A survey contractor inspects offshore wind foundations and seabed pipelines from small vessels. It needs a flat, untethered, battery-powered underwater vehicle that can run along a pipeline for most of a day, then hover beside a structure and look at it closely. It will build the vehicles for its own fleet, with ordinary workshops and bought-in instruments, and its technicians will service them on deck between dives.

The vehicle carries navigation, sonar, a camera, lamps and radio. It must hold position and attitude in all six degrees of freedom. Crews need to trim it, and to change any thruster, without opening the hull. Two manipulator arms may be fitted later under the bow. They are existing units with floats that make them neutral in water.

| Need | Target or limit |
|---|---|
| Yearly volume | 20 |
| Depth | 1,200 m, sea water |
| Endurance | 20 h at 3 knots, mean electrical load 700 W |
| Top speed | 4 knots |
| Size, stowed for transport | 3,300 x 1,150 x 500 mm at most |
| Mass in air, without arms | 700 kg at most |
| Air temperature on deck | -10 to 45 °C |
| Lifting | two points, 2 t shackles |
| Camera view | 50° up and down from level |
| Each arm | 30 kg in air; four M8 on a 60 mm square, two 8 mm dowels 60 mm apart; 100 V DC, 500 W, CAN |
| Buoyancy | at least 5 kg positive in normal trim |
| Emergency | rises unaided after loss of power, or with any one dry space flooded |

The designer's answer:

**What the brief asks in numbers**

- Pressure at 1,200 m: 1,025 x 9.81 x 1,200 = 12.1 MPa.
- Energy: 700 W x 20 h = 14.0 kWh.
- Drag, with an assumed coefficient of 0.3 on 1.03 x 0.375 m: 140 N at 3 knots and 250 N at 4 knots.
- Lift: one eye takes the whole 600 kg with a shock factor of 2, so 11.8 kN.

**1. Three dry tubes in a flooded hull**

One large pressure hull is the alternative. Two battery stacks side by side need a bore of about 380 mm. At equal stress that means a tube about 425 mm across with 70 mm caps of some 24 kg each. It fits the height limit, but one leak then floods everything.

I use two battery tubes of 280 mm with a 220 mm electronics tube between them. They lie side by side in a hull 375 mm high, and everything round them floods freely.

The tubes are 6061-T6, turned and hard anodised. The battery wall is 15 mm, but 12 mm where the saddle grooves are cut. Hoop stress there is 2 x 12.1 x 137² / (137² - 125²) = 144 MPa, against a yield of about 276. A long plain tube with the full wall buckles at about 28 MPa. Each cap has two O-rings on its spigot.

**2. Eight battery modules at the arms' voltage**

Eight modules of 25.2 V and 75 Ah give 15.1 kWh; six would give 11.3 kWh and fall short. Four in series make 100.8 V, which the arms need anyway, so the thrusters share that bus. An isolated converter makes 24 V for the instruments.

**3. Seven thrusters from one pod**

Three vertical units control heave, pitch and roll. Two lateral ones control sway and yaw, and two at the stern drive ahead. A single stern unit would need 250 N x 2.06 m/s / 0.45 = 1,150 W at the shaft at 4 knots. The motor gives 6 N m x 209 rad/s = 1,260 W, which leaves almost nothing. With two, each needs about 575 W.

- **Oil-filled pods.** A dry pod would put 12.1 MPa across its shaft seal. Here a spring, a piston and a rolling diaphragm keep the oil about 0.18 bar above the sea (30 N on 1,660 mm²).
- **Direct drive.** There is no gearbox. A double-row angular contact bearing takes thrust both ways, and the rear bearing floats.
- **Exchange from outside.** A tunnel pod stands in a printed spider on three posts. Three screws and one plug free it. The spider is 189 mm across and the side plate's mouth is 193 mm high. Each stern pod comes off the transom after four screws and its plug.

**4. An aluminium frame that plastic skins can outgrow**

Six cross stations of 16 mm 6061 plate and four 20 x 40 mm rails carry the loads. The side plates are 20 mm polypropylene; deck, belly and nose are 8 mm ASA. Over 30 K a side plate outgrows the frame by 0.0039 x 1,412 = 5.5 mm between its middle and aft screws. Plain holes would buckle it. So each plate is fixed fore and aft at one station, and shoulder screws slide in slots at the others. The belly works the same way from its front row. Deck, belly and nose skin also grow across the hull, so they are cut 3 mm narrower than the frame, and their holes are slots that let them move crosswise. The M4 screws of deck and nose are turned only until their heads touch; nylon patches keep them there, and a screw whose patch no longer grips is replaced.

The lower rails stand on runners welded to the side plates, so the vehicle's weight bypasses the sliding screws.

**5. Floats shaped to the gaps**

Without foam the vehicle would be about 176 kg heavy in water. Air-filled floats would be more pressure vessels. Cast syntactic foam of 385 kg/m³ lifts 0.64 kg per litre, so 290 L gives 186 kg. It is routed into 46 blocks. Eight come off with the deck and ten with the belly, so opening the hull leaves few loose pieces.

Weights and shims on M8 studs set the trim at four outside stations, two under the bow and two on the transom.

**6. A weight that falls when the electronics fail**

A 14.8 kg steel disc hangs on a 1,000 N permanent magnet, seven times its weight in air. A release timer with its own case and battery cancels the magnet when the control pulses stop. Dropping the disc adds 13 kg of lift.

**7. Two small joints**

- **Camera tilt.** The 1.7 kg head needs less than 1.7 x 9.81 x 0.11 = 1.8 N m in air. The rotator gives 8 N m, over 60° each way.
- **Antenna.** The 1.1 kg mast needs less than 1.1 x 9.81 x 0.47 = 5.1 N m. The worm drive gives 8 N m and locks itself.

**8. Cables kept apart by duty**

Thruster, arm, battery, charging and signal connectors differ in thread or keying. Plugs of one duty can still be swapped, so each wears a sleeve with its port's number, and the ports are marked to match. A charging plug keyed like a battery's would fit a battery's port and could put 100 V on the open stern socket, so it has a key of its own. Cables run low through combs at the frames, with free loops at both joints. Zinc anodes protect frame, housings and pods; bare threads and serrated washers carry the bond past the anodising.

**Making twenty a year**

No piece justifies a mould.

- Laser cut, most then jig drilled: frames, ribs, side plates, skins, flanges. They stay flat, apart from the hot-bent nose.
- Turned: housings, caps, pods, shafts, bushes.
- Sawn stock: rails, beams, tunnel liners, trim weights.
- Routed: foam, fairings, wing.
- Nylon powder printing: propellers, spiders, ducts, antenna mast, whose curved shapes would take long milling.
- Bought: motors, bearings, seals, connectors, cells, computers, sensors, rotators.

**Assembly**

1. Build, fill and test the seven pods.
2. Build the battery racks and electronics tray on their caps, close the housings and vacuum test them.
3. Join frames, tunnels, beams and lower rails; add the lifting eyes, upper rails, nose and lamps.
4. Fit tunnel and side foam, side plates and wing.
5. Lower the housings in, clamp the upper saddles, then fit antenna and harness.
6. Close the nose, deck and belly.
7. Slide in the thrusters from outside, hang the drop weight, and trim in a tank.

For service, the deck lifts off as one lid once its screws and two rods are out. With the upper saddles off, each housing lifts out, the batteries eased a few millimetres aft to clear the antenna's tray; the starboard battery also needs the antenna's drive removed, which lies above it.

**Check against the brief**

| Target | Verdict |
|---|---|
| 20 a year | Met; no moulds |
| 1,200 m | Met by calculation: 1.9 on yield at the tubes' grooves, and about 1.2 at the edge of a battery cap's power port; pressure test to come. Camera, lamps, aerial connector, sonars, log, modem and inertial unit are specified for exactly 1,200 m |
| 20 h at 700 W | Met only at the cells' rated capacity, 15.1 against 14.0 kWh; cells that lose 8 per cent to age or cold will miss it. Each module must give 14,000 / 8 = 1,750 Wh at the sea's temperature: new ones are tested for it before they are fitted, worn ones once a year, and any that gives less is replaced |
| 3 knots on 700 W; 4 knots | To be tested; the drag coefficient is assumed. At 3 knots 480 W at the shafts (140 x 1.54 / 0.45) and about 140 W for lamps and instruments leave 80 W for losses in motors and converter; these have to be worked out, and drag or load cut if they take more |
| Size | Met within 3,300 x 1,150 x 500: about 3,010 with the camera head fully down, 1,028 wide, 441 high at the eyes |
| Mass | Met: about 605 kg of 700; the added foam and heavier drop weight bring about 8 more |
| -10 to 45 °C | Met by calculation for the hull's fits: the slots allow 30 K lengthwise. Across the hull the deck outgrows the frame by 0.0022 x 887 = 2.0 mm in 30 K; at 889 mm it would have 1.0 mm of room, and its edges would press on the side plates. So deck, belly and nose skin with its straps are 887 mm wide, which leaves 3.0 mm. Their slots let them move up to 1 mm each way (0.0022 x 434 = 0.95 at the outermost screws), and the bow tunnels' mouths have 1.5 mm all round. Lithium cells mustn't be charged below 0 °C, so the battery monitors and the backup battery's charger must be set to block it |
| Lifting | To be tested: 11.8 kN / (32 x 12 mm) = 31 MPa beside an eye's hole and about 95 MPa in the slotted fore beam are safe against yields of about 205 and 276, but the screwed frames and rails behind them need a proof lift. A 2 t shackle fits: its pin is about 16 mm in a 34 mm hole, its jaw about 21 over a 12 mm eye |
| Camera view | Met at 50°: the drive turns 60° each way, and at 50° down the camera's axis passes 36 mm from the nose skin's edge, but near full depression that edge enters the picture |
| Six degrees of freedom | Met by layout; control to be tested |
| Arms | Interface met except the voltage: the packs give 84 to 118 V, so the arms' input range must be asked of the buyer, and a converter added if it is narrower; carrying an arm held out in air missed. The pads suit an arm's weight near the pad; held out, it needs support, or it may fall. Each pad must get a brace to the frame, whose size has to be worked out from the arm's full reach, not yet known, and the lift's shock |
| Trim and thruster exchange with the hull closed | Met, but the vehicle must be raised for the bow trim and the three vertical thrusters' plugs, which are reached from below. A hook or loose blocks could drop 600 kg on the crew, so each vehicle comes with a steel stand, to be proved with 1,200 kg before use. Its two cross beams carry the side plates' feet below the saddles and leave bow and stern open from below. The stand is lashed to the deck, and the vehicle to the stand by both eyes |
| 5 kg positive | About 9 kg estimated; to be tested in the tank |
| Rises after loss of power | About 22 kg of lift; release to be tested |
| Rises with one dry space flooded | Missed. A flooded electronics tube takes 18 kg and leaves 4 kg of lift, but a battery tube takes about 21 L and leaves the vehicle roughly neutral. It then needs thrust from the other pack. It must get about 7 L more foam, for 4.5 kg of lift, and a drop weight heavier by that in water; room, stability and the water that gets into the modules, here counted as solid, have to be worked out |

Two more weak spots stay open. The centre of buoyancy is only about 15 mm above the centre of mass, because the upper hull is already full; the vertical thrusters must hold pitch and roll. How far the bow rises without them, once the weight drops from 0.6 m ahead of the middle, has to be worked out. The pods' compensator springs are 304 stainless in sea water, so they must be changed to 316 before release, and are inspected at every oil change.

The model that follows has neither the added foam with its heavier drop weight, nor the arm pads' braces, nor the stand, nor the 316 springs. The foam, the weight and the springs hold up its release; the stand must be there before any service, the braces before any arm.

design.py (build123d, millimetres) builds the pieces and their assembly, and ends with product, the parts list, where each made piece names the folder of its shop programs. Its other words: bodies: what moves as one, the first standing still; joins: how the copies of a body hold; joints: a tree, each at 0 in the pose drawn; cables: drawn only; order: each copy with the way it comes from, and how far; show: about six seconds of the product at work; yearly: how many are made in a year; spec: the ratings, loads, sizes and flows of such a product; drives: what moves each axis; tools: tool points with their payload; balances: it walks, flies, swims or balances. Part 1 of 5:

FILE: design.py
"""Flat hovering underwater vehicle: x to port, y aft from the nose, z up."""

import math
from functools import cache
from typing import NamedTuple

from build123d import *


# ---------------------------------------------------------------- hull
LENGTH, HULL_W, HEIGHT, PLATE_T = 2990, 890, 375, 20
HALF_W, MID_Z = HULL_W / 2, HEIGHT / 2
NOSE_Y = MID_Z  # centre of the round nose
TAIL_BULGE = 100
WINDOW_Y, WINDOW_END_Y, WINDOW_H, WINDOW_BULGE, WINDOW_R = 2430, 2900, 185, 45, 15
SIDE_SCREW_YS, SIDE_SCREW_RISES = (189, 760, 2172), (-130.5, -84, 84, 130.5)
SKIN_R, SKIN_T, SKIN_GAP, EDGE_GAP = 185, 8, 0.5, 1.5  # the skins' edges have room to grow toward the side plates
INNER_R = SKIN_R - SKIN_T
FLOOR_Z, ROOF_Z = MID_Z - INNER_R, MID_Z + INNER_R
BELLY_Z, DECK_Z = MID_Z - SKIN_R, MID_Z + SKIN_R
SEAM_Y, DECK_END_Y, DECK_EDGE_R = 225, 2476, 5
BUTT_Y, BUTT_T = 190, 3  # the straps inside the nose skin's rear edges
PLATE_GROWTH, SKIN_GROWTH, GROWTH_ROOM = 0.0039, 0.0022, 5  # how far the plastics outgrow the frame in 30 K, and the room for it
MOUTH_PLAY, RUNNER_Y = 1.5, 470
BELLY_POCKET_W, BELLY_POCKET_R, BELLY_POCKET_DEPTH = 15, 7, 3  # for the screws' heads
ROW_PITCH, ROW_COUNT = 51, 18
SLOT_W, SLOT_ANGLES = 106, (-45, 61)
LAMP_WINDOW_W, LAMP_WINDOW_ANGLES = 100, (35, 67)
DRAIN_D, DRAIN_X, DRAIN_YS = 30, 130, (590, 1060, 1880, 2290)
CLEAT_X, CLEAT_L, CLEAT_SIDE, CLEAT_SLIDE, CLEAT_PITCH = 300, 220, 25, 40, 160
FAIRING_Y, FAIRING_Z, FAIRING_L, FAIRING_H = 1335, 160, 920, 180
FAIRING_T, FAIRING_LAND, FAIRING_BLEND, CREST_L, CREST_H, CREST_RISE = 49, 3, 12, 680, 62, 31
ARRAY_L, ARRAY_W, ARRAY_T, ARRAY_R, ARRAY_UP = 425, 40, 14, 9, 58
WING_Y, WING_Z, WING_CHORD, WING_EDGE = 2672, 338, 205, 2
WING_NOSE = ((6, 45), (22, 25), (105, 17))  # radius and angle of each arc
WING_PIN_D, WING_PIN_L, WING_PIN_YS, WING_PIN_OUT = 10, 40, (40, 120), 12
WING_TIE_Y, WING_TIE_L, WING_LOCK_L = 70, 16, 12
EYE_YS, EYE_T, EYE_Z, EYE_R, EYE_HOLE, EYE_W, EYE_FLARE = (480, 2285), 12, 408, 33, 34, 104, 30

# ---------------------------------------------------------------- frame
FRAME_T, CORNER_R = 16, 15
NOSE_FRAME_Y, FORE_FRAME_Y, AFT_FRAME_Y, TRANSOM_Y = 231, 752, 2164, 2412  # fore faces
SADDLE_YS = (1158, 1757)
STERN_Y = TRANSOM_Y + FRAME_T
RAIL_W, RAIL_H = 20, 40
RAIL_X, RAIL_Y = HALF_W - RAIL_W / 2, NOSE_FRAME_Y + FRAME_T
RAIL_ZS = (FLOOR_Z + RAIL_H / 2, ROOF_Z - RAIL_H / 2)
BEAM_SIDE, BEAM_Z, BEAM_SLOT_W = 50, 307, 12.6
BEAM_SPANS = ((RAIL_Y, FORE_FRAME_Y), (AFT_FRAME_Y + FRAME_T, TRANSOM_Y))
INNER_RIB_T, SIDE_RIB_T, RIB_HOLE_D, RIB_PLAY = 12, 20, 22, 0.5
BAR_T, BAR_W, BAR_Y = 20, 40, 11
BAR_X = SLOT_W / 2 + INNER_RIB_T
BAR_L = HALF_W - SIDE_RIB_T - BAR_X
SADDLE_EAR, SADDLE_SLOT, SADDLE_BOLT_X, SADDLE_POST_W, UPPER_SADDLE_W = 90, 18, 124, 23, 770
# Each housing has two turned grooves with a rubber band in them. The saddles reach into the grooves, whose flanks stop it fore and aft.
BAND_T, BAND_SQUEEZE, BAND_W, BAND_GROOVE = 2, 0.4, FRAME_T + 2, 3
ARRAY_WAY = (419, 93)  # x and z of the side-scan cable's hole
LANE_XS, LANE_Z = (100, 115, 130, 145, 160, 175), 52  # where the cables run
LANE_WINDOW = (88, 182, 38, 95)  # x from and to, z from and to
COMB_X, COMB_W, COMB_T, COMB_ZS, COMB_HOLE_D, COMB_MOUTH = sum(LANE_XS) / len(LANE_XS), 94, 8, (14, 60), 10.5, 7
SHELF_W, SHELF_REACH, SHELF_T, SHELF_Z = 170, 95, 12, 112
PAD_X, PAD_SIDE, PAD_T, PAD_PITCH, PAD_DOWEL_D, PAD_WINDOW_L = 150, 90, 35, 60, 8, 205
ARM_FLANGE, ARM_SOCKET_L, ARM_BOOT = (54, 32, 6), 56, (-19, 0, 18)
# Four trim stations lie open to the outside: two under the bow, in notches of the belly, and two on the transom's aft face.
# Each takes up to 2.7 kg. Under water a weight turns the vehicle by 1.6 degrees at the bow and 3 at the stern, a shim by a quarter of that.
TRIM_L, TRIM_W, TRIM_T, SHIM_T, TRIM_X, TRIM_Y, TRIM_ZS, TRIM_PLAY = 170, 30, 12, 3, 335, 725, (90, 32), 4
TRIM_STUD_L, TRIM_STUD_PITCH, TRIM_WASHER, BRACKET_W = 100, 110, (8.4, 16, 1.6), 44
TRIM_STACKS = ((2, 2), (1, 1), (3, 1), (1, 1))  # weights and shims: bow port, bow starboard, stern port, stern starboard
ANODE_D, ANODE_T, ANODE_X, ANODE_ZS = 60, 22, 280, (110, 80)
WEIGHT_D, WEIGHT_T, WEIGHT_Z, WEIGHT_RECESS, MAGNET_D = 180, 75, 3, 3, 80
TIMER_X, TIMER_Z, TIMER_D, TIMER_L, TIMER_FOOT, TIMER_GLANDS = 120, 161, 48, 130, (50, 56, 5), ((0, -11, 34), (0, 11, 34))
LOG_D, INERTIAL_D, INERTIAL_H, UNIT_FOOT_D, UNIT_FOOT_T = 140, 120, 120, 160, 10
MODEM_D, MODEM_H, MODEM_HEAD_H, MODEM_GLAND_Z, INERTIAL_GLAND_Z = 63, 236, 50, 35, 90
SWITCH_X, SWITCH_Z, SOCKET_X, SOCKET_Z, SOCKET_TAIL = -300, 295, 222, 62, 40

# ---------------------------------------------------------------- thrusters
BOW_X, BOW_Y, BOW_TUBE_D, TUBE_D, TUBE_WALL = 334, 361, 170, 200, 5
LATERAL_YS, LATERAL_Z, AFT_VERTICAL_Y = (588, 2293), 175, 2541
STERN_X, STERN_POD_Y = 325, 2576
DUCT_D, DUCT_FROM, DUCT_L, DUCT_LIP, DUCT_BELL = 198, 116, 94, 4, 16
VERTICAL_POD_Z, LATERAL_POD_X = 113, -90
FLANGE_T, FLANGE_RIM, FLANGE_FOOT, FLANGE_X, FLANGE_ZS = 20, 18, 160, 225, (125, 245)
TIP_GAP, BLADES, PITCH = 2, 3, 150
# The pod: z runs along the shaft from the housing's rear face
POD_D, POD_L, POD_TAPER, POD_TIP_D = 80, 170, 20, 48
STATOR_D, ROTOR_D, ROTOR_BORE, STACK, STACK_Z, AIR_GAP, END_TURN = 66, 42, 16, 100, 18, 0.5, 8
FRONT_BEARING, FRONT_BEARING_Z = (12, 32, 15.9), 131.1  # 3201, fixed both ways by shoulders and circlips
REAR_BEARING, REAR_BEARING_Z, REAR_FLOAT = (10, 26, 8), 1, 1  # 6000, free to slide in the cap
BORE_CLIP = (33.7, 1.3, 1.2, 3.2)  # DIN 472 32: groove diameter and width, ring thickness and width
SHAFT_CLIP = (11.5, 1.1, 1, 1.8)  # DIN 471 12
SEAL = (12, 22, 7)
CAP_L, CAP_SPIGOT, CHAMBER_D, CHAMBER_Z, CAP_FLAT, PORT_Z = 56, 9, 50, -5, 37, -36
CONTROLLER_D, CONTROLLER_W, CONTROLLER_T, CONTROLLER_SCREW_R = 46, 30, 10, 19
# The motor's leads pass with their plugs through two slots beside the controller, and loop back to sockets in its open face.
LEAD_WAY_L, LEAD_WAY_W, LEAD_Y, LEAD_PLUG_IN, LEAD_PLUG_OUT = 17, 9, 22, 5, 10
LEAD_PLUGS = {"Phase plug": (0, 0, 12, 5), "Hall plug": (-11, -7, 4, 8), "Supply plug": (11, 0, 5, 13)}  # x, y, width and length
# The pod's connector turns a right angle, so that its plug goes on along the pod, from the tunnel's free mouth.
ELBOW_RISE, ELBOW_NOSE, ELBOW_BORE, PLUG_STROKE, POD_PLUG_L, BOOT_D, BOOT_Z, BOOT_R = 18, 14, 14, 12, 32, 16, -70, 74
CHARGE_THREAD, CHARGE_IN, CHARGE_OUT = (8, 1), 10, 22
POD_RING_Z, POD_CORD, POD_SCREW_R, CAP_HOLE_D = 4.4, 2, 36.5, 4.8  # the long holes are drilled from both ends, to the coarse clearance
COVER_FLANGE, COVER_D, COVER_L, COVER_DEPTH = 6, 62, 34, 22
POD_ANODE_D, POD_ANODE_T, POD_ANODE_SEAT = 38, 16, 8
DIAPHRAGM_D, DIAPHRAGM_T, DIAPHRAGM_SEAT = 60, 1.5, 1.2
PISTON_D, PISTON_Z, PISTON_L, PISTON_WALL = 42, -CAP_L - 3, 13, 3
SPRING_D, SPRING_WIRE, SPRING_FITTED, SPRING_FREE, SPRING_COILS = 26, 1.6, 20, 50, 4
MOUNT_L, MOUNT_FOOT_D, MOUNT_FOOT_T = STERN_POD_Y - STERN_Y, 116, 12
MOUNT_BORE, MOUNT_FLAT, MOUNT_FLAT_L, MOUNT_ANODE_Z = 25, 24, 40, -110
HUB_Z, HUB_L, HUB_NOSE_D, PIN_D, PIN_L, SHAFT_END = 172, 36, 30, 5, 26, 224
HUB_WASHER = (8.4, 23, 4)  # DIN 6340
STRUT_Z, STRUT_CHORD, STRUT_T, SPIDER_WALL, STRUT_ANGLES, COLLAR_ANGLES = 135, 34, 16, 6, (60, 180, 300), (0, 120, 240)
PRINT_PLAY, DRIVER_WAY_D = 0.3, 8  # room round printed pieces, and for a hexagon key
# A tunnel's spider stands with three feet on three posts in the liner, and comes out of the mouth with its pod
SPIDER_FOOT_D, SPIDER_FOOT_T, POST_D, POST_L, POST_SCREW_ZS = 24, 20, 16, 48, (8, 24)


class Plug(NamedTuple):
    """A fitting in a pressure wall: its UNF thread, its hexagon, and the diameter and reach of what stands outside."""

    thread: float
    per_inch: int
    flats: float
    d: float
    out: float

    @property
    def pitch(self):
        return round(25.4 / self.per_inch, 3)


SIGNAL, COAX = Plug(11.11, 20, 16, 15.5, 36), Plug(12.7, 20, 19, 15.5, 36)  # 7/16-20, 1/2-20
MOTOR_PLUG, POWER = Plug(15.88, 18, 22, 24, 36), Plug(19.05, 16, 25.4, 28, 44)  # 5/8-18, 3/4-16
ARM = Plug(15.88, 18, 22, 22, 36)  # 5/8-18, keyed otherwise than a thruster's
CHARGE = Plug(19.05, 16, 25.4, 26, 44)  # 3/4-16, keyed otherwise than a battery's
VENT, GAUGE, RELIEF = Plug(12.7, 20, 19, 14, 12), Plug(12.7, 20, 19, 18, 26), Plug(19.05, 16, 25.4, 24, 24)
PLUG_IN, PLUG_WAY_D, MOTOR_WAY_D, POWER_WAY_D = 12, 22, 30, 30
MOTOR_WAY_Z = BOOT_Z - PLUG_STROKE / 2  # the cable moves along its hole as the plug is drawn

# ---------------------------------------------------------------- pressure housings
HOUSING_Z, BATTERY_X = 172, 278
BATTERY_D, BATTERY_WALL, BATTERY_Y = 280, 15, 840
BATTERY_L = 980  # the lathe takes 1,000
ELECTRONICS_D, ELECTRONICS_WALL, ELECTRONICS_Y, ELECTRONICS_L = 220, 13, 1110, 720
END_FLANGE, END_SPIGOT, END_PLAY, END_SCREWS = 20, 26, 0.12, 8  # H8/f7
BATTERY_SEAT_D, ELECTRONICS_SEAT_D = 255, 198  # bored well clear of the raw tube's wall tolerance
CORD, CORD_ZS = 3.53, (7.5, 17)
CAP_ANODE_YS = (85, 18)  # above the axis of a battery housing and of the electronics housing
PORT_R, PORT_COUNT, VENT_AT, ARM_PORT_R, ARM_PORT_ANGLES = 75, 16, (0, -35), 45, (315, 225)
# The electronics caps' ports, numbered from port over the top; large and small ones take turns, and the arms' two lie inside the ring
ARM_PORTS = (PORT_COUNT, PORT_COUNT + 1)
FORE_PORTS = {k: SIGNAL for k in range(PORT_COUNT)} | {4: COAX, 8: MOTOR_PLUG, 10: MOTOR_PLUG, 13: MOTOR_PLUG} | {k: ARM for k in ARM_PORTS}
AFT_PORTS = {k: SIGNAL for k in (1, 6, 8, 11, 15)} | {k: MOTOR_PLUG for k in (5, 9, 12, 14)} | {k: POWER for k in (0, 7)} | {2: CHARGE}
DEPTH_PORT = 3  # in the aft cap
BATTERY_POWER_AT, BATTERY_DATA_AT, BATTERY_VENT_AT, BATTERY_RELIEF_AT = (0, 45), (0, -45), (-60, 75), (60, 75)
BILGE_PROBE_Y, BILGE_PROBE_L, BILGE_PROBE_W, BILGE_PROBE_T = -111, 30, 12, 6
MODULE_SIDE, MODULE_L, MODULES, MONITOR_L = 170, 180, 4, 60
TERMINAL_X, TERMINAL_SIDE, TERMINAL_H = 30, 16, 22  # on top, under insulating boots
MONITOR_TERMINAL_ZS = (14, MONITOR_L - 14)  # one pair for the output and one for the cells, with the fuse and the contactor between them
DISC_WINDOW, MODULE_BOSS = 120, 3
DISC_T, DISC_PLAY, RACK_GAP, RACK_ROD_R, RACK_ROD_L, RACK_ROD_IN = 8, 2, 45, 94, 900, 14
RACK_WAY_Y, RACK_WAY_D = 100, 18
TRAY_W, TRAY_T, TRAY_BEND, TRAY_RISE, TRAY_TOP_W, TRAY_PINS = 116, 5, 8, 45, 84, (30, 32)
TRAY_L = 530
# A disc carries the tray's fore end in the bore. The fore cap's leads wind to one plug on it, with slack to draw the cap off and unplug them.
LOOM_Z, LOOM_D, LOOM_L, LOOM_FLANGE, LOOM_FLANGE_T, LOOM_BACK_D = -45, 50, 48, 62, 4, 40
UNIT_W, EAR_X, EAR_T = 84, 50, 3
BOARD_W, BOARD_L, BOARD_T, BOARD_Y, SPACER_L = 96, 166, 1.6, -322, 8
BOARD_HOLES = [(side * x, y) for side in (-1, 1) for x, y in ((42, -77), (14, -8), (42, 77))]
PLUG_ROW_X, PLUG_ROW_PITCH = 41, 16
PLUG_ROWS = {
    1: ("lamp 1", "lamp 2", "fan", "leak", "payload", "release", "contactor", "stop", "supply"),
    -1: ("lamp 3", "lamp 4", "tilt", "antenna", "modem", "radio", "control", "backup"),
}
BOARD_PLUGS = {name: (side * PLUG_ROW_X, (k - 4) * PLUG_ROW_PITCH) for side, row in PLUG_ROWS.items() for k, name in enumerate(row)}

# ---------------------------------------------------------------- camera head, lamps, antenna
TILT_Y, TILT_NOW, TILT_RANGE = 120, 9, 60
CAMERA_D, CAMERA_FRONT, CAMERA_BACK, BEZEL_L, DOME_D, DOME_H = 52, 122, 30, 24, 42, 13
SONAR_D, SONAR_RISE, SONAR_FRONT, SONAR_BACK = 44, 110, 55, 40
CRADLE_W, CRADLE_T, CRADLE_RING_D, CRADLE_HUB_H, CRADLE_WEB_W = 100, 28, 70, 32, 76
LUG_W, LUG_DROP, SLIT_W, CRADLE_R, STRAP_T, STRAP_EAR = 36, 54, 7, 4, 5, 7
TRUNNION_D, TRUNNION_FROM, SET_SCREW_X = 16, 29, 41
ROTATOR_D, ROTATOR_L, ROTATOR_SCREW_R, BUSH_T = 70, 115, 26, 14
LAMP_X, LAMP_RISE, LAMP_Y, LAMP_D, LAMP_L, LENS_D = 322, 133.5, 10, 52, 130, 40
STEM_D, STEM_L, HOLDER_D, NOSE_CABLE_Y = 30, 30, 50, 212
HOLDER_L = NOSE_FRAME_Y - LAMP_Y - LAMP_L
RECESS_XS, RECESS_W, ANTENNA_Y = (-260, 252), 61, 755
FOLD_X, FOLD_Z, FOLD_SHAFT_D, FOLD_BUSH_D, FOLD_COLLAR_D = -222, 340, 12, 16, 20
# The mast: x from its pivot, z above it
MAST_W, MAST_H, MAST_RISE, MAST_FROM, MAST_TO = 58, 40, 28, -23, 355
SCOOP_ZS, SCOOP_XS, SCOOP_R = (33, 37), (285, 325), 80
SPAR_W, SPAR_ZS, SPAR_TO, SPAR_HUB_W, SPAR_HUB_L, SPAR_HUB_DROP = 22, (14, 30), 295, 36, 36, 14
GROUND_T, RADOME_L, TENON_W, TENON_H, TENON_L = 10, 105, 24, 16, 30
COAX_Y, COAX_DROP_X, COAX_SLIT_Y, COAX_SLIT_W = 20, 40, 9, 2.8
WELL_W, WELL_WALL, WELL_XS, WELL_DEEP_TO, WELL_ZS, WELL_R = 62, 14, (-46, 478), 57, (-28, -2, 5), 7
DRIVE_W, DRIVE_H, DRIVE_L, DRIVE_FLANGE = 56, 46, 110, 8

# ---------------------------------------------------------------- buoyancy
FOAM_GAP, FOAM_R, SLAB_FOOT_Z, TUNNEL_FOOT_Z = 0.25, 11, 215, 190
SLAB_T, SLAB_GAP, LOWER_FOAM_EAR_Z = 191, 1.5, 88
SLAB_X = HALF_W - RAIL_W - SLAB_GAP
ROD_D, ROD_X, ROD_Z, ROD_POINT, ROD_BEND_R, ROD_HANDLE, ROD_SCREW_AT = 12, 150, 310, 3, 24, 90, 50
ARCH_STEPS = ((186, 100), (134, 195), (95, 262))  # half width and height of its opening
SADDLE_FOAM_T, BOW_FOAM_Y = 190, 295
CRADLE_FOAM_T, KEEL_FOAM_Z = 188, 140
SIDE_FOAM_L, SIDE_FOAM_T = 194, 19.5
MODEM_FOAM_Y, MODEM_FOAM_T, MODEM_FOAM_XS, MODEM_FOAM_Z, MODEM_MOUTH_X = 803, 154, (34, 105, 175), 143, 80
BILGE_FOAM_Y, BILGE_FOAM_T, BILGE_FOAM_X, BILGE_FOAM_STEP = 1880, 75, 186, (305, 105)
CROSS_STUD_L, CROSS_STUD_YS, CROSS_STUD_Z = 880, (650, 2370), 293
NOSE_FOAM_TS, NOSE_LANE = (196, 110, 53.5), (198, 38, 337)  # the cables' lane: from y, between two heights

X, Y, Z = Vector(1, 0, 0), Vector(0, 1, 0), Vector(0, 0, 1)
SIDES = (1, -1)  # port, starboard
UP = (Align.CENTER, Align.CENTER, Align.MIN)
DOWN = (Align.CENTER, Align.CENTER, Align.MAX)
COARSE = {3: 0.5, 4: 0.7, 5: 0.8, 6: 1, 8: 1.25, 10: 1.5, 12: 1.75}
CLEARANCE = {3: 3.4, 4: 4.5, 5: 5.5, 6: 6.6, 8: 9, 10: 11, 12: 13.5}
ACROSS_FLATS = {8: 13, 10: 16}
CAP, SUNK, GRUB, SHOULDER, LOW_SHOULDER = "ISO4762", "ISO10642", "ISO4026", "ISO7379", "DIN923"
# Shoulder screws hold plastics without clamping them: the shoulder's diameter, the thread's length, the head's diameter and height
SHOULDERS = {(SHOULDER, 6): (8, 11, 13, 5.5), (LOW_SHOULDER, 6): (8, 9, 13, 3.1)}
SHOULDER_D, _, SHOULDER_HEAD_D, SHOULDER_HEAD_H = SHOULDERS[SHOULDER, 6]
PIN_PLAY = 0.4
# Serrated washers bite into bare seats and bond each cap, cover, tube and housing to its anode: bore, diameter and thickness
CONTACT_WASHERS = {4: (4.3, 7, 0.5), 5: (5.3, 9, 0.6), 6: (6.4, 10, 0.7)}


# ================================================================ holes, screws and outlines
def spot(place, point):
    return (place * Pos(Vector(point))).position


def heading(place, way):
    return spot(place, way) - place.position


def facing(origin, z_dir, x_dir=None):
    return Plane(origin=origin, x_dir=x_dir, z_dir=z_dir).location


def polar(radius, angle, z=0):
    return Vector(radius * math.cos(math.radians(angle)), radius * math.sin(math.radians(angle)), z)


class Bore(NamedTuple):
    """A drilled hole. A blind one ends in the drill's point; a thread is drawn at its major diameter."""

    at: Vector
    along: Vector
    d: float
    depth: float
    blind: bool = False
    tap: float = 0
    tap_depth: float = 0
    pitch: float = 0
    countersink: float = 0
    reamed: bool = False


def tapped(at, along, d, length, through=0, pitch=0):
    """A thread of that length, in a blind hole or in one through so much material."""
    step = pitch or COARSE[d]
    return Bore(Vector(at), Vector(along), round(d - step + 0.01, 1), through or length + 3 * step, not through, d, length, pitch)


class Screws(NamedTuple):
    """Like screws, each at a point of the clamped piece's outer face, with the way that it goes in."""

    standard: str
    d: int
    length: float
    grip: float
    seats: list

    @property
    def shoulder(self):
        return SHOULDERS.get((self.standard, self.d))

    @property
    def name(self):
        return f"{self.standard} shoulder screw {self.shoulder[0]} x {self.grip:g}, M{self.d}" if self.shoulder else f"{self.standard} M{self.d}x{self.length}"

    def on(self, *places):
        return self._replace(seats=[(spot(place, at), heading(place, way)) for place in places for at, way in self.seats])

    def within(self, place):
        return self.on(place.inverse())

    def where(self, test):
        return self._replace(seats=[(at, way) for at, way in self.seats if test(at)])

    def clear(self, depth=0):
        countersink = 2.24 * self.d if self.standard == SUNK else 0
        d = self.shoulder[0] + PIN_PLAY if self.shoulder else CLEARANCE[self.d]
        return [Bore(at, way, d, depth or self.grip, countersink=countersink) for at, way in self.seats]

    def threads(self, through=0):
        length = math.ceil(self.length - self.grip + 1.5 * COARSE[self.d])
        return [tapped(at + way * self.grip, way, self.d, min(length, through) if through > length + 6 else through or length, through) for at, way in self.seats]


def screws(standard, d, length, grip, way, points):
    return Screws(standard, d, length, grip, [(Vector(point), Vector(way)) for point in points])


def shouldered(standard, d, grip):
    """The standard, thread, length and grip of a shoulder screw."""
    return standard, d, grip + SHOULDERS[standard, d][1], grip


def screw_pairs(standard, d, length, grip, way, points):
    """Screws on the port side, then their like to starboard."""
    flip = lambda v, side: Vector(side * Vector(v).X, Vector(v).Y, Vector(v).Z)
    return Screws(standard, d, length, grip, [(flip(point, side), flip(way, side)) for side in SIDES for point in points])


@cache
def cutter(d, depth, blind, tap, tap_depth, countersink):
    r, mouth, run_out = d / 2, (countersink or tap or d) / 2, 0 if blind else 1
    points = [(0, -1), (mouth, -1)]
    if countersink:
        points += [(mouth, 0), (r, mouth - r)]
    if tap and tap_depth >= depth:
        r = mouth
    elif tap:
        points += [(mouth, tap_depth), (r, tap_depth)]
    points += [(r, depth + run_out), (0, depth + run_out + blind * r / math.tan(math.radians(59)))]
    with BuildPart() as part:
        with BuildSketch(Plane.XZ):
            Polygon(*points, align=None)
        revolve(axis=Axis.Z)
    return part.part


def drill(bores):
    """Cuts the holes from the piece that is being built."""
    add([facing(b.at, b.along) * cutter(b.d, b.depth, b.blind, b.tap, b.tap_depth, b.countersink) for b in bores], mode=Mode.SUBTRACT)


class Turned(NamedTuple):
    """A round piece: its outside and inside as (radius, z) with z rising; a third number is the radius of an arc to that point."""

    outside: list
    inside: list = []


def section(turned):
    inside = turned.inside or [(0, turned.outside[0][1]), (0, turned.outside[-1][1])]
    points = [*turned.outside, *inside[::-1], turned.outside[0]]
    with BuildSketch(Plane.XZ) as sketch:
        with BuildLine():
            for a, b in zip(points, points[1:]):
                if len(b) > 2:
                    RadiusArc(a[:2], b[:2], -b[2])
                elif a[:2] != b:
                    Line(a[:2], b)
        make_face()
    return sketch.sketch


def revolved(turned, bores=()):
    with BuildPart() as part:
        revolve(section(turned), Axis.Z)
        if bores:
            drill(bores)
    return part.part


def sleeve(bore, outer, z0, z1, lead=0):
    r, big = bore / 2, outer / 2
    if not lead:
        return Turned([(big, z0), (big, z1)], [(r, z0), (r, z1)] if bore else [])
    inside = [(r + lead, z0), (r, z0 + lead), (r, z1 - lead), (r + lead, z1)] if bore else []
    return Turned([(big - lead, z0), (big, z0 + lead), (big, z1 - lead), (big - lead, z1)], inside)


def ring_groove(radius, z, cord):
    """The gland of a piston O-ring: 18 per cent squeeze, seven tenths filled."""
    root, half = round(radius - 0.82 * cord, 1), round(1.33 * cord, 1) / 2
    return root, z - half, z + half


def grooved(radius, grooves):
    return [point for root, z0, z1 in grooves for point in ((radius, z0), (root, z0), (root, z1), (radius, z1))]


def plate(outline, plane, thickness, bores=()):
    """A flat piece: the outline on that plane, its thickness, and its drilled holes."""
    with BuildPart() as part:
        extrude(plane * outline, thickness, dir=plane.z_dir)
        if bores:
            drill(bores)
    return part.part


def bar(width, length, height, bores):
    """A sawn bar along y, from y = 0."""
    with BuildPart() as part:
        Box(width, length, height, align=(Align.CENTER, Align.MIN, Align.CENTER))
        drill(bores)
    return part.part


def window(x0, x1, y0, y1, radius=CORNER_R, sides=(1,)):
    """Cuts a rounded window from the sketch that is being drawn."""
    with Locations(*[(side * (x0 + x1) / 2, (y0 + y1) / 2) for side in sides]):
        RectangleRounded(x1 - x0, y1 - y0, radius, mode=Mode.SUBTRACT)


def round_corners(sketch, radius, test=lambda x, y: True):
    """Rounds the sketch's inside corners, where a cutter leaves a radius."""
    face = sketch.faces()[0]
    around = lambda v: sum(face.is_inside(Vector(v) + polar(0.5, 15 * k + 7)) for k in range(24))
    fillet([v for v in sketch.vertices() if test(v.X, v.Y) and around(v) > 13], radius)


def across(thickness):
    """The plane of a crosswise piece that runs from y = 0 to its thickness."""
    return Plane.XZ.offset(-thickness)


# ================================================================ where things stand
def station(y):
    return Pos(0, y, 0)


NOSE = Pos(0, NOSE_Y, MID_Z)
SIDE_PLATES = [Pos(side * HALF_W, 0, 0) for side in SIDES]
RUNNERS = [Pos(side * RAIL_X - RAIL_W / 2, RUNNER_Y, 0) for side in SIDES]
UPPER_BUTT, LOWER_BUTT = Pos(0, 0, ROOF_Z - BUTT_T), Pos(0, 0, FLOOR_Z)
FAIRINGS = [facing((side * (HALF_W + PLATE_T), FAIRING_Y, FAIRING_Z), X * side, Y * side) for side in SIDES]
BEVEL = Vector(0, FAIRING_H / 2 + CREST_RISE - CREST_H / 2, FAIRING_T - FAIRING_LAND).normalized()
ARRAY_SEAT = Plane(Vector(0, -FAIRING_H / 2, FAIRING_LAND) + BEVEL * ARRAY_UP, X, X.cross(BEVEL))
ARRAY_TAIL = ARRAY_SEAT.from_local_coords((0, 0, -ARRAY_T))
WING = Pos(0, WING_Y, WING_Z)
WING_PINS = [facing((side * (HALF_W + WING_PIN_OUT), WING_Y + y, WING_Z), X * -side) for side in SIDES for y in WING_PIN_YS]
RAILS = [Pos(side * RAIL_X, RAIL_Y, z) * Rot(0, 90 - 90 * side, 0) for z in RAIL_ZS for side in SIDES]
BEAMS = [Pos(0, y, BEAM_Z) for y, _ in BEAM_SPANS]
EYES = [Pos(0, y, EYE_Z) for y in EYE_YS]
INNER_RIBS = [Pos(side * SLOT_W / 2, NOSE_Y, MID_Z) * Rot(0, 90 - 90 * side, 0) for side in SIDES]
SIDE_RIBS = [Pos(side * (HALF_W - SIDE_RIB_T), NOSE_Y, MID_Z) * Rot(0, 90 - 90 * side, 0) for side in SIDES]
NOSE_BARS = [facing((side * BAR_X, BAR_Y + BAR_W / 2, MID_Z), Z * side, -Y) for side in SIDES]
CLEATS = [Pos(side * CLEAT_X - CLEAT_L / 2, STERN_Y + CLEAT_SLIDE / 2, ROOF_Z - CLEAT_SIDE / 2) * Rot(0, 0, -90) for side in SIDES]
PADS = [Pos(side * PAD_X, RAIL_Y, BELLY_Z + PAD_T / 2) for side in SIDES]
ARM_SOCKETS = [pad * facing((0, PAD_SIDE, 0), Y, X * side) for pad, side in zip(PADS, SIDES)]
SHELVES = [  # drop weight and modem; log and inertial unit
    Pos(0, FORE_FRAME_Y + FRAME_T + SHELF_REACH, SHELF_Z),
    Pos(0, AFT_FRAME_Y - SHELF_REACH, SHELF_Z) * Rot(0, 0, 180),
]
TIMER = facing((TIMER_X, FORE_FRAME_Y + FRAME_T, TIMER_Z), Y, X)
# A trim station's z runs along its studs. The port stacks are higher: that offsets the lateral pods and the two actuators, which lie to starboard.
TRIMS = [facing((side * TRIM_X, y, z), way, X) for y, z, way in zip((TRIM_Y, STERN_Y), TRIM_ZS, (-Z, Y)) for side in SIDES]
TRIM_STUDS = [Pos(side * TRIM_STUD_PITCH / 2, 0, 0) for side in SIDES]
ATHWART = Pos(-TRIM_L / 2, 0, 0) * Rot(0, 0, -90)
TRIM_WEIGHTS = [trim * Pos(0, 0, (k + 0.5) * TRIM_T) * ATHWART for trim, (weights, _) in zip(TRIMS, TRIM_STACKS) for k in range(weights)]
TRIM_SHIMS = [trim * Pos(0, 0, weights * TRIM_T + (k + 0.5) * SHIM_T) * ATHWART for trim, (weights, shims) in zip(TRIMS, TRIM_STACKS) for k in range(shims)]
TRIM_TOPS = [trim * Pos(0, 0, weights * TRIM_T + shims * SHIM_T) * stud for trim, (weights, shims) in zip(TRIMS, TRIM_STACKS) for stud in TRIM_STUDS]
BRACKETS = [Pos(side * TRIM_X, FORE_FRAME_Y - BRACKET_W / 2, TRIM_ZS[0] + FRAME_T / 2) * ATHWART for side in SIDES]
COMBS = [facing((side * COMB_X, y, 0), way, X * -way.Y) for y, way in ((FORE_FRAME_Y + FRAME_T, Y), (AFT_FRAME_Y, -Y), (TRANSOM_Y, -Y)) for side in SIDES]
FRAME_ANODES = [facing((side * ANODE_X, y, z), Y) for y, z in zip((FORE_FRAME_Y + FRAME_T, STERN_Y), ANODE_ZS) for side in SIDES]
STOP_SWITCH = facing((SWITCH_X, STERN_Y, SWITCH_Z), Y, X)
CHARGING_SOCKET = facing((SOCKET_X, STERN_Y, SOCKET_Z), Y, X)

# Each pod's x points the way that its connector does.
THRUSTERS = {
    "bow port": facing((BOW_X, BOW_Y, VERTICAL_POD_Z), Z, -X),
    "bow starboard": facing((-BOW_X, BOW_Y, VERTICAL_POD_Z), Z, X),
    "bow lateral": facing((LATERAL_POD_X, LATERAL_YS[0], LATERAL_Z), X, Y),
    "aft lateral": facing((LATERAL_POD_X, LATERAL_YS[1], LATERAL_Z), X, -Z),
    "aft vertical": facing((0, AFT_VERTICAL_Y, VERTICAL_POD_Z), Z, -Y),
    "stern port": facing((STERN_X, STERN_POD_Y, LATERAL_Z), Y, -X),
    "stern starboard": facing((-STERN_X, STERN_POD_Y, LATERAL_Z), Y, X),
}
PODS = list(THRUSTERS.values())
BOW_PODS, LARGE_PODS, STERN_PODS = PODS[:2], PODS[2:5], PODS[5:]
POD_PORT, POD_FILLER, POD_VALVE = [facing(way * CAP_FLAT + Z * PORT_Z, way, -Z) for way in (X, -X, Y)]
POD_PLUG = facing((CAP_FLAT + ELBOW_RISE, 0, PORT_Z - ELBOW_NOSE), -Z, X)
DRIVE_PIN = facing((-PIN_L / 2, 0, HUB_Z + PIN_D), X)
TUNNEL_DS = [BOW_TUBE_D] * len(BOW_PODS) + [TUBE_D] * len(LARGE_PODS)
POST_Z = STRUT_Z - SPIDER_FOOT_T / 2 - POST_L


def posts(tube_d):
    """Each post's x points at the liner's wall."""
    return [Rot(0, 0, angle) * Pos(tube_d / 2 - TUBE_WALL - POST_D / 2, 0, POST_Z) for angle in STRUT_ANGLES]


POSTS = [pod * post for pod, tube_d in zip(PODS, TUNNEL_DS) for post in posts(tube_d)]
POD_ANODE, MOUNT_ANODE = facing((0, 0, -CAP_L - COVER_L), -Z), facing((-MOUNT_FLAT, 0, MOUNT_ANODE_Z), -X)
POD_ANODES = [pod * (MOUNT_ANODE if pod in STERN_PODS else POD_ANODE) for pod in PODS]
# Each flange's y points from its frame to its tunnel.
BOW_FLANGES = [Pos(side * BOW_X, BOW_Y, z) for side in SIDES for z in FLANGE_ZS]
FORE_FLANGES = [facing((side * FLANGE_X - FLANGE_T / 2, LATERAL_YS[0], LATERAL_Z), X, Z) for side in SIDES]
AFT_FLANGES = [facing((side * FLANGE_X - FLANGE_T / 2, LATERAL_YS[1], LATERAL_Z), X, -Z) for side in SIDES]
AFT_FLANGES += [Pos(0, AFT_VERTICAL_Y, z) for z in FLANGE_ZS]
BOW_REACH, FORE_REACH, AFT_REACH = BOW_Y - RAIL_Y, FORE_FRAME_Y - LATERAL_YS[0], AFT_VERTICAL_Y - STERN_Y

# A cap's z points into its tube from the tube's end, and its y points up.
BATTERY_TUBES = [facing((side * BATTERY_X, BATTERY_Y, HOUSING_Z), Y, -X) for side in SIDES]
BATTERY_HEADS = [tube * Pos(0, 0, BATTERY_L) * Rot(0, 180, 0) for tube in BATTERY_TUBES]
ELECTRONICS_TUBE = facing((0, ELECTRONICS_Y, HOUSING_Z), Y, -X)
ELECTRONICS_CAPS = [ELECTRONICS_TUBE, ELECTRONICS_TUBE * Pos(0, 0, ELECTRONICS_L) * Rot(0, 180, 0)]
PORT_ANGLES = [*[(k + 0.5) * 360 / PORT_COUNT for k in range(PORT_COUNT)], *ARM_PORT_ANGLES]  # from port, over the top
PORT_SPOTS = [polar(ARM_PORT_R if k in ARM_PORTS else PORT_R, angle) for k, angle in enumerate(PORT_ANGLES)]
PORT_FACE_YS = (ELECTRONICS_Y - END_FLANGE, ELECTRONICS_Y + ELECTRONICS_L + END_FLANGE)
PORTS = [[facing((at.X, y, HOUSING_Z + at.Y), way) for at in PORT_SPOTS] for y, way in zip(PORT_FACE_YS, (-Y, Y))]


def on_caps(caps, at):
    return [cap * facing((*at, -END_FLANGE), -Z) for cap in caps]


def ports_for(plug):
    return [PORTS[end][k] for end, kinds in enumerate((FORE_PORTS, AFT_PORTS)) for k in kinds if kinds[k] is plug]


PACK_POWER, PACK_DATA = on_caps(BATTERY_HEADS, BATTERY_POWER_AT), on_caps(BATTERY_HEADS, BATTERY_DATA_AT)
VENTS = on_caps(BATTERY_HEADS, BATTERY_VENT_AT) + on_caps(ELECTRONICS_CAPS[:1], VENT_AT)
RELIEFS = on_caps(BATTERY_HEADS, BATTERY_RELIEF_AT) + on_caps(ELECTRONICS_CAPS[1:], VENT_AT)
BILGE_PROBE = Pos(0, BILGE_PROBE_Y, END_SPIGOT)
CAP_ANODES = [facing((0, y, -END_FLANGE), -Z) for y in CAP_ANODE_YS]
ANODES = [*FRAME_ANODES, *[tube * CAP_ANODES[0] for tube in BATTERY_TUBES], ELECTRONICS_TUBE * CAP_ANODES[1]]
RACK_Z = END_SPIGOT + RACK_GAP
MODULE_ZS = [RACK_Z + 2 * DISC_T + MONITOR_L + k * (MODULE_L + DISC_T) for k in range(MODULES)]
DISC_ZS = [RACK_Z, MODULE_ZS[0] - DISC_T, *[z + MODULE_L for z in MODULE_ZS]]
RACK_RODS = [polar(RACK_ROD_R, angle) for angle in (0, 90, 180, 270)]
TRAY = Pos(0, ELECTRONICS_Y + ELECTRONICS_L - END_SPIGOT, HOUSING_Z)
BOARD = TRAY * Pos(0, BOARD_Y, TRAY_T / 2 + SPACER_L)
TRAY_DISC = TRAY * facing((0, -TRAY_L, 0), -Y, X)  # its y points up
LOOM_PLUG = Pos(0, LOOM_Z, DISC_T)


class Unit(NamedTuple):
    """A bought box on the tray: above (1) or below (-1) it, its middle along it, its length and height."""

    side: int
    y: float
    length: float
    height: float

    @property
    def place(self):
        return TRAY * Pos(0, self.y, self.side * TRAY_T / 2) * Rot(0, 90 - 90 * self.side, 0)


# The backup battery lies next to the aft cap, which the sea cools.
BACKUP, CONTACTOR, PRECHARGE, FUSE_BLOCK = Unit(-1, -90, 120, 40), Unit(-1, -185, 50, 34), Unit(-1, -235, 30, 26), Unit(-1, -290, 60, 26)
ARM_SWITCH, LEAK_PROBE, PAYLOAD = Unit(-1, -336, 26, 26), Unit(-1, -484, 14, 10), Unit(-1, -412, 120, 32)
CONVERTER, CONTROL, RADIO, FAN = Unit(1, -70, 90, 24), Unit(1, -177, 110, 28), Unit(1, -447, 70, 22), Unit(1, -500, 20, 40)
UNITS = [BACKUP, CONTACTOR, PRECHARGE, FUSE_BLOCK, ARM_SWITCH, LEAK_PROBE, PAYLOAD, CONVERTER, CONTROL, RADIO, FAN]

TILT_AXIS = Pos(0, TILT_Y, MID_Z)
HEAD = TILT_AXIS * Rot(TILT_NOW, 0, 0)
CAMERA, SONAR = HEAD * facing((0, 0, 0), -Y), HEAD * facing((0, 0, SONAR_RISE), -Y)
TILT_BUSH, TILT_DRIVE = [TILT_AXIS * facing((side * BAR_X, 0, 0), X * side, Y) for side in SIDES]
LAMPS = [facing((side * LAMP_X, LAMP_Y + LAMP_L, MID_Z + level * LAMP_RISE), -Y, Z * level) for side in SIDES for level in (1, -1)]
ANTENNA = Pos(FOLD_X, ANTENNA_Y, FOLD_Z)
FOLD_DRIVE = ANTENNA * facing((0, WELL_W / 2 + WELL_WALL, 0), Y, X)

BAY_YS = [SADDLE_YS[0] + FRAME_T + GROWTH_ROOM + k * SLAB_T for k in range(3)]
# The deck and the blocks under it lift off as one lid, which slides on two rods as it grows. The belly comes off with its blocks too.
LID_FOAM_YS = [SADDLE_YS[0] - GROWTH_ROOM - SLAB_T, *BAY_YS, SADDLE_YS[1] + FRAME_T + GROWTH_ROOM]
ARCH_Y = LID_FOAM_YS[-1] + SLAB_T
ARCH_T = AFT_FRAME_Y - GROWTH_ROOM - ARCH_Y


def both_hands(y, thickness):
    """A crosswise block to port, and its like turned round to starboard."""
    return [station(y), station(y + thickness) * Rot(0, 0, 180)]


CRADLE_FOAMS = [Pos(side * (FLANGE_X + (FLANGE_T + SADDLE_FOAM_T) / 2) - CRADLE_FOAM_T / 2, 0, 0) for side in SIDES]
SIDE_FOAM_YS = [y + FRAME_T + FOAM_GAP + k * (SIDE_FOAM_L + FOAM_GAP) for y, count in zip((FORE_FRAME_Y, *SADDLE_YS), (2, 3, 2)) for k in range(count)]
SIDE_FOAMS = [Pos(side * RAIL_X - SIDE_FOAM_T / 2, y, 0) for side in SIDES for y in SIDE_FOAM_YS]
SADDLE_FOAM_XS = [side * x - SADDLE_FOAM_T / 2 for side in SIDES for x in (FLANGE_X - (FLANGE_T + SADDLE_FOAM_T) / 2, FLANGE_X + (FLANGE_T + SADDLE_FOAM_T) / 2)]
NOSE_FOAMS = [[rib * Pos(INNER_RIB_T + FOAM_GAP + sum(NOSE_FOAM_TS[:k]), 0, 0) for rib in INNER_RIBS] for k in range(3)]
LID_RODS = [Pos(side * ROD_X, STERN_Y + ROD_D / 2, ROD_Z) * Rot(0, 90 - 90 * side, 0) for side in SIDES]
CROSS_STUD_ENDS = [facing((side * (FLANGE_X + FLANGE_T / 2 + SADDLE_FOAM_T), y, CROSS_STUD_Z), X * side) for y in CROSS_STUD_YS for side in SIDES]

# ================================================================ screws
ROW_XS = [(k - (ROW_COUNT - 1) / 2) * ROW_PITCH for k in range(ROW_COUNT)]
FRAME_YS = (NOSE_FRAME_Y, FORE_FRAME_Y, *SADDLE_YS, AFT_FRAME_Y, TRANSOM_Y)
DECK_SCREWS = screws(CAP, 4, 20, SKIN_T + BUTT_T, -Z, [(x, NOSE_FRAME_Y + FRAME_T / 2, DECK_Z) for x in ROW_XS])
NOSE_SCREWS = screws(CAP, 4, 16, SKIN_T, Y, [(x, NOSE_Y - SKIN_R, MID_Z) for x in ROW_XS if abs(x) > SLOT_W / 2])
# The heads stand on the plates, which are too long for the router to sink their slots
SIDE_SCREWS = screw_pairs(*shouldered(LOW_SHOULDER, 6, PLATE_T), -X, [(HALF_W + PLATE_T, y, MID_Z + rise) for y in SIDE_SCREW_YS for rise in SIDE_SCREW_RISES])
BELLY_FRONT_SCREWS, BELLY_SCREWS = [
    screw_pairs(*shouldered(LOW_SHOULDER, 6, SKIN_T - BELLY_POCKET_DEPTH + strap), Z, [(x, y + FRAME_T / 2, BELLY_Z + BELLY_POCKET_DEPTH) for y in ys for x in (70, 225, 350)])
    for strap, ys in ((BUTT_T, FRAME_YS[:1]), (0, FRAME_YS[1:]))
]
ROD_SCREW = screws(CAP, 6, 25, ROD_D, -Y, [(ROD_SCREW_AT, ROD_D / 2, 0)])
CLEAT_SCREWS = screw_pairs(*shouldered(SHOULDER, 6, CLEAT_SLIDE), -Y, [(CLEAT_X + side * CLEAT_PITCH / 2, STERN_Y + CLEAT_SLIDE, ROOF_Z - CLEAT_SIDE / 2) for side in SIDES])
# A tie's head reaches into the wing's tip, and a set screw from below bears on its shoulder behind the head.
WING_TIES = screw_pairs(*shouldered(SHOULDER, 6, WING_TIE_L), X, [(HALF_W - WING_TIE_L, WING_TIE_Y, 0)])
WING_LOCKS = screw_pairs(GRUB, 4, WING_LOCK_L, 0, Z, [(HALF_W - WING_TIE_L + 2.1, WING_TIE_Y, -SHOULDER_D / 2 - WING_LOCK_L)])
FAIRING_SCREWS = screws(SUNK, 6, 40, PLATE_T, Z, [(x, CREST_RISE, -PLATE_T) for x in (-320, -110, 110, 320)])
ARRAY_SCREWS = screws(SUNK, 4, 25, ARRAY_T, -Z, [(x, 0, 0) for x in (-195, 195)]).on(ARRAY_SEAT.location)
RAIL_SCREWS = screws(SUNK, 6, 35, RAIL_W, -X, [(RAIL_W / 2, y + FRAME_T / 2 - RAIL_Y, 0) for y in (FORE_FRAME_Y, AFT_FRAME_Y, TRANSOM_Y)])
RAIL_SADDLE_SCREWS = Screws(SUNK, 6, 55, RAIL_H, [(Vector(side * RAIL_X, y + FRAME_T / 2, z), way) for z, way in ((FLOOR_Z, Z), (ROOF_Z, -Z)) for side in SIDES for y in SADDLE_YS])
RAIL_END_SCREWS = screws(SUNK, 6, 35, FRAME_T, Y, [(0, -FRAME_T, 0)])
BEAM_BOLTS = [(x, BEAM_Z + z) for x in (-13, 13) for z in (-12, 12)]
BEAM_SCREWS = Screws(SUNK, 8, 40, FRAME_T, [(Vector(x, y, z), way) for y0, y1 in BEAM_SPANS for y, way in ((y0 - FRAME_T, Y), (y1 + FRAME_T, -Y)) for x, z in BEAM_BOLTS])
EYE_SCREWS = screws(SUNK, 12, 50, (BEAM_SIDE + BEAM_SLOT_W) / 2, -X, [(BEAM_SIDE / 2, y, BEAM_Z - EYE_Z) for y in (-26, 26)])
SADDLE_SCREWS = screw_pairs(CAP, 8, 110, SADDLE_EAR, -Z, [(SADDLE_BOLT_X, FRAME_T / 2, HOUSING_Z + SADDLE_EAR)])
RIB_SCREWS = screw_pairs(SUNK, 6, 35, FRAME_T, -Y, [(x, RAIL_Y, MID_Z + z) for x in (BAR_X - INNER_RIB_T / 2, RAIL_X) for z in (-107, 107)])
BAR_INNER_SCREWS = screws(SUNK, 5, 25, INNER_RIB_T, Y, [(x, -INNER_RIB_T, 0) for x in (0, -13)])
BAR_OUTER_SCREWS = screws(SUNK, 5, 35, SIDE_RIB_T, -Y, [(x, BAR_L + SIDE_RIB_T, 0) for x in (0, -13)])
SHELF_SCREWS = screws(SUNK, 6, 35, FRAME_T, Y, [(x, -SHELF_REACH - FRAME_T, SHELF_T / 2) for x in (-34, 0, 34)])
HANGER_SCREWS = screws(SUNK, 6, 25, SHELF_T, -Z, [polar(28, 45 + 90 * k, SHELF_T) for k in range(4)])
FOOT_SCREWS = screws(CAP, 6, 20, UNIT_FOOT_T, -Z, [polar(70, 45 + 90 * k, SHELF_T + UNIT_FOOT_T) for k in range(4)])
PAD_SCREWS = screws(SUNK, 8, 40, FRAME_T, Y, [(x, -FRAME_T, 5.5) for x in (-13, 13)])
ARM_SOCKET_SCREWS = screws(CAP, 5, 16, ARM_FLANGE[2], -Z, [(side * 20, side * 10, ARM_FLANGE[2]) for side in SIDES])
BRACKET_SCREWS = screws(SUNK, 6, 35, FRAME_T, X, [(-BRACKET_W / 2 - FRAME_T, TRIM_L / 2 + y, 0) for y in (-30, 30)])
TIMER_SCREWS = screws(CAP, 6, 20, TIMER_FOOT[2], -Z, [(x, TIMER_FOOT[1] - 10, TIMER_FOOT[2]) for x in (-17, 17)])
COMB_SCREWS = screws(SUNK, 4, 16, COMB_T, -Z, [(x, COMB_ZS[0] + 10, COMB_T) for x in (-30, 30)])
ANODE_SCREWS = screws(CAP, 8, 25, 12, -Z, [(0, 0, 12)])
SWITCH_SCREWS = screws(CAP, 6, 20, 8, -Z, [(0, y, 8) for y in (-30, 30)])
POD_GRIP, CONTROLLER_Z = CAP_L + COVER_FLANGE + CONTACT_WASHERS[4][2], CHAMBER_Z - CONTROLLER_T

POD_SCREWS = screws(CAP, 4, 70, POD_GRIP, Z, [polar(POD_SCREW_R, 45 + 90 * k, -POD_GRIP) for k in range(4)])
CONTROLLER_SCREWS = screws(CAP, 3, 16, CONTROLLER_T, Z, [(side * CONTROLLER_SCREW_R, 0, CONTROLLER_Z) for side in SIDES])
POD_ANODE_SCREW = screws(CAP, 6, 16, POD_ANODE_SEAT, -Z, [(0, 0, POD_ANODE_SEAT)])
COLLAR_SCREWS = Screws(SUNK, 6, 16, SPIDER_WALL, [(polar(POD_D / 2 + SPIDER_WALL, angle, STRUT_Z), polar(-1, angle)) for angle in COLLAR_ANGLES])
POST_SCREWS = screws(SUNK, 5, 20, TUBE_WALL, -X, [(POST_D / 2 + TUBE_WALL, 0, z) for z in POST_SCREW_ZS])
SPIDER_SCREW = screws(*shouldered(SHOULDER, 6, SPIDER_FOOT_T), -Z, [(0, 0, POST_L + SPIDER_FOOT_T)])
MOUNT_SCREWS = screws(CAP, 6, 25, MOUNT_FOOT_T, -Z, [polar(51, 45 + 90 * k, MOUNT_FOOT_T - MOUNT_L) for k in range(4)])
BILGE_PROBE_SCREWS = screws(CAP, 3, 12, BILGE_PROBE_T, -Z, [(x, 0, BILGE_PROBE_T) for x in (-10, 10)])
TRAY_SCREWS = screws(CAP, 6, 16, TRAY_T, Y, [(side * TRAY_PINS[0], -TRAY_T, TRAY_PINS[1]) for side in SIDES])
TRAY_DISC_SCREWS = screws(CAP, 5, 14, DISC_T, -Z, [(side * TRAY_PINS[0], TRAY_PINS[1], DISC_T) for side in SIDES])
LOOM_SCREWS = screws(CAP, 4, 12, LOOM_FLANGE_T, -Z, [polar(LOOM_D / 2 + 10, 45 + 90 * k, LOOM_FLANGE_T) for k in range(4)])
UNIT_SCREWS = screws(CAP, 4, 8, EAR_T, -Z, [(side * EAR_X, 0, EAR_T) for side in SIDES])
BOARD_SCREWS = screws(CAP, 3, 6, BOARD_T, -Z, [(x, y, BOARD_T) for x, y in BOARD_HOLES])
ROTATOR_SCREWS = screws(SUNK, 6, 25, INNER_RIB_T, Z, [polar(ROTATOR_SCREW_R, 45 + 90 * k, -INNER_RIB_T) for k in range(4)])
STRAP_SCREWS = screws(CAP, 4, 16, STRAP_EAR + 0.5, -Z, [(x, 0, SONAR_RISE + STRAP_EAR) for x in (-33, 33)])
PINCH_SCREW = screws(CAP, 5, 35, (LUG_W + SLIT_W) / 2, -X, [(LUG_W / 2, 0, 8 - LUG_DROP)])
TRUNNION_SCREWS = screws(GRUB, 5, 6, 0, Y, [(side * SET_SCREW_X, -TRUNNION_D / 2 + 1 - 6, 0) for side in SIDES])
HOLDER_SCREWS = screws(SUNK, 5, 30, FRAME_T, Z, [(x, 0, -HOLDER_L - FRAME_T) for x in (-20, 20)])
LAMP_SCREWS = screws(GRUB, 5, 8, 0, -X, [(STEM_D / 2 + 8, 0, -STEM_L / 2)])
WELL_SCREWS = screws(SUNK, 5, 20, WELL_ZS[2] - WELL_ZS[1], -Z, [(x, FORE_FRAME_Y + FRAME_T / 2 - ANTENNA_Y, WELL_ZS[2]) for x in (120, 280, 430)])
FOLD_SCREWS = screws(CAP, 6, 20, DRIVE_FLANGE, -Z, [(x, y, DRIVE_FLANGE) for x in (-35, 35) for y in (-13, 13)])
SPAR_SCREWS = screws(SUNK, 4, 12, SPAR_ZS[0] - (MAST_RISE - MAST_H / 2), Z, [(x, 0, MAST_RISE - MAST_H / 2) for x in (80, 260)])
RADOME_SCREW = screws(SUNK, 4, 25, (MAST_H - TENON_H) / 2, Z, [(MAST_TO - 12, 0, MAST_RISE - MAST_H / 2)])
SPAR_SET_SCREW = screws(GRUB, 6, 20, 0, -Z, [(0, 0, FOLD_SHAFT_D / 2 - 1 + 20)])


def flange_screws(reach):
    return screws(SUNK, 8, 35, FRAME_T, Y, [(x, -reach - FRAME_T, FLANGE_T / 2) for x in (-60, 60)])


def end_screws(size, d, seat_d):
    grip = END_FLANGE + CONTACT_WASHERS[size][2]
    return screws(CAP, size, 35, grip, Z, [polar((d + seat_d) / 4, (k + 0.5) * 360 / END_SCREWS, -grip) for k in range(END_SCREWS)])


def joined(*groups):
    return groups[0]._replace(seats=[seat for group in groups for seat in group.seats])


BATTERY_SCREWS, ELECTRONICS_SCREWS = end_screws(6, BATTERY_D, BATTERY_SEAT_D), end_screws(5, ELECTRONICS_D, ELECTRONICS_SEAT_D)
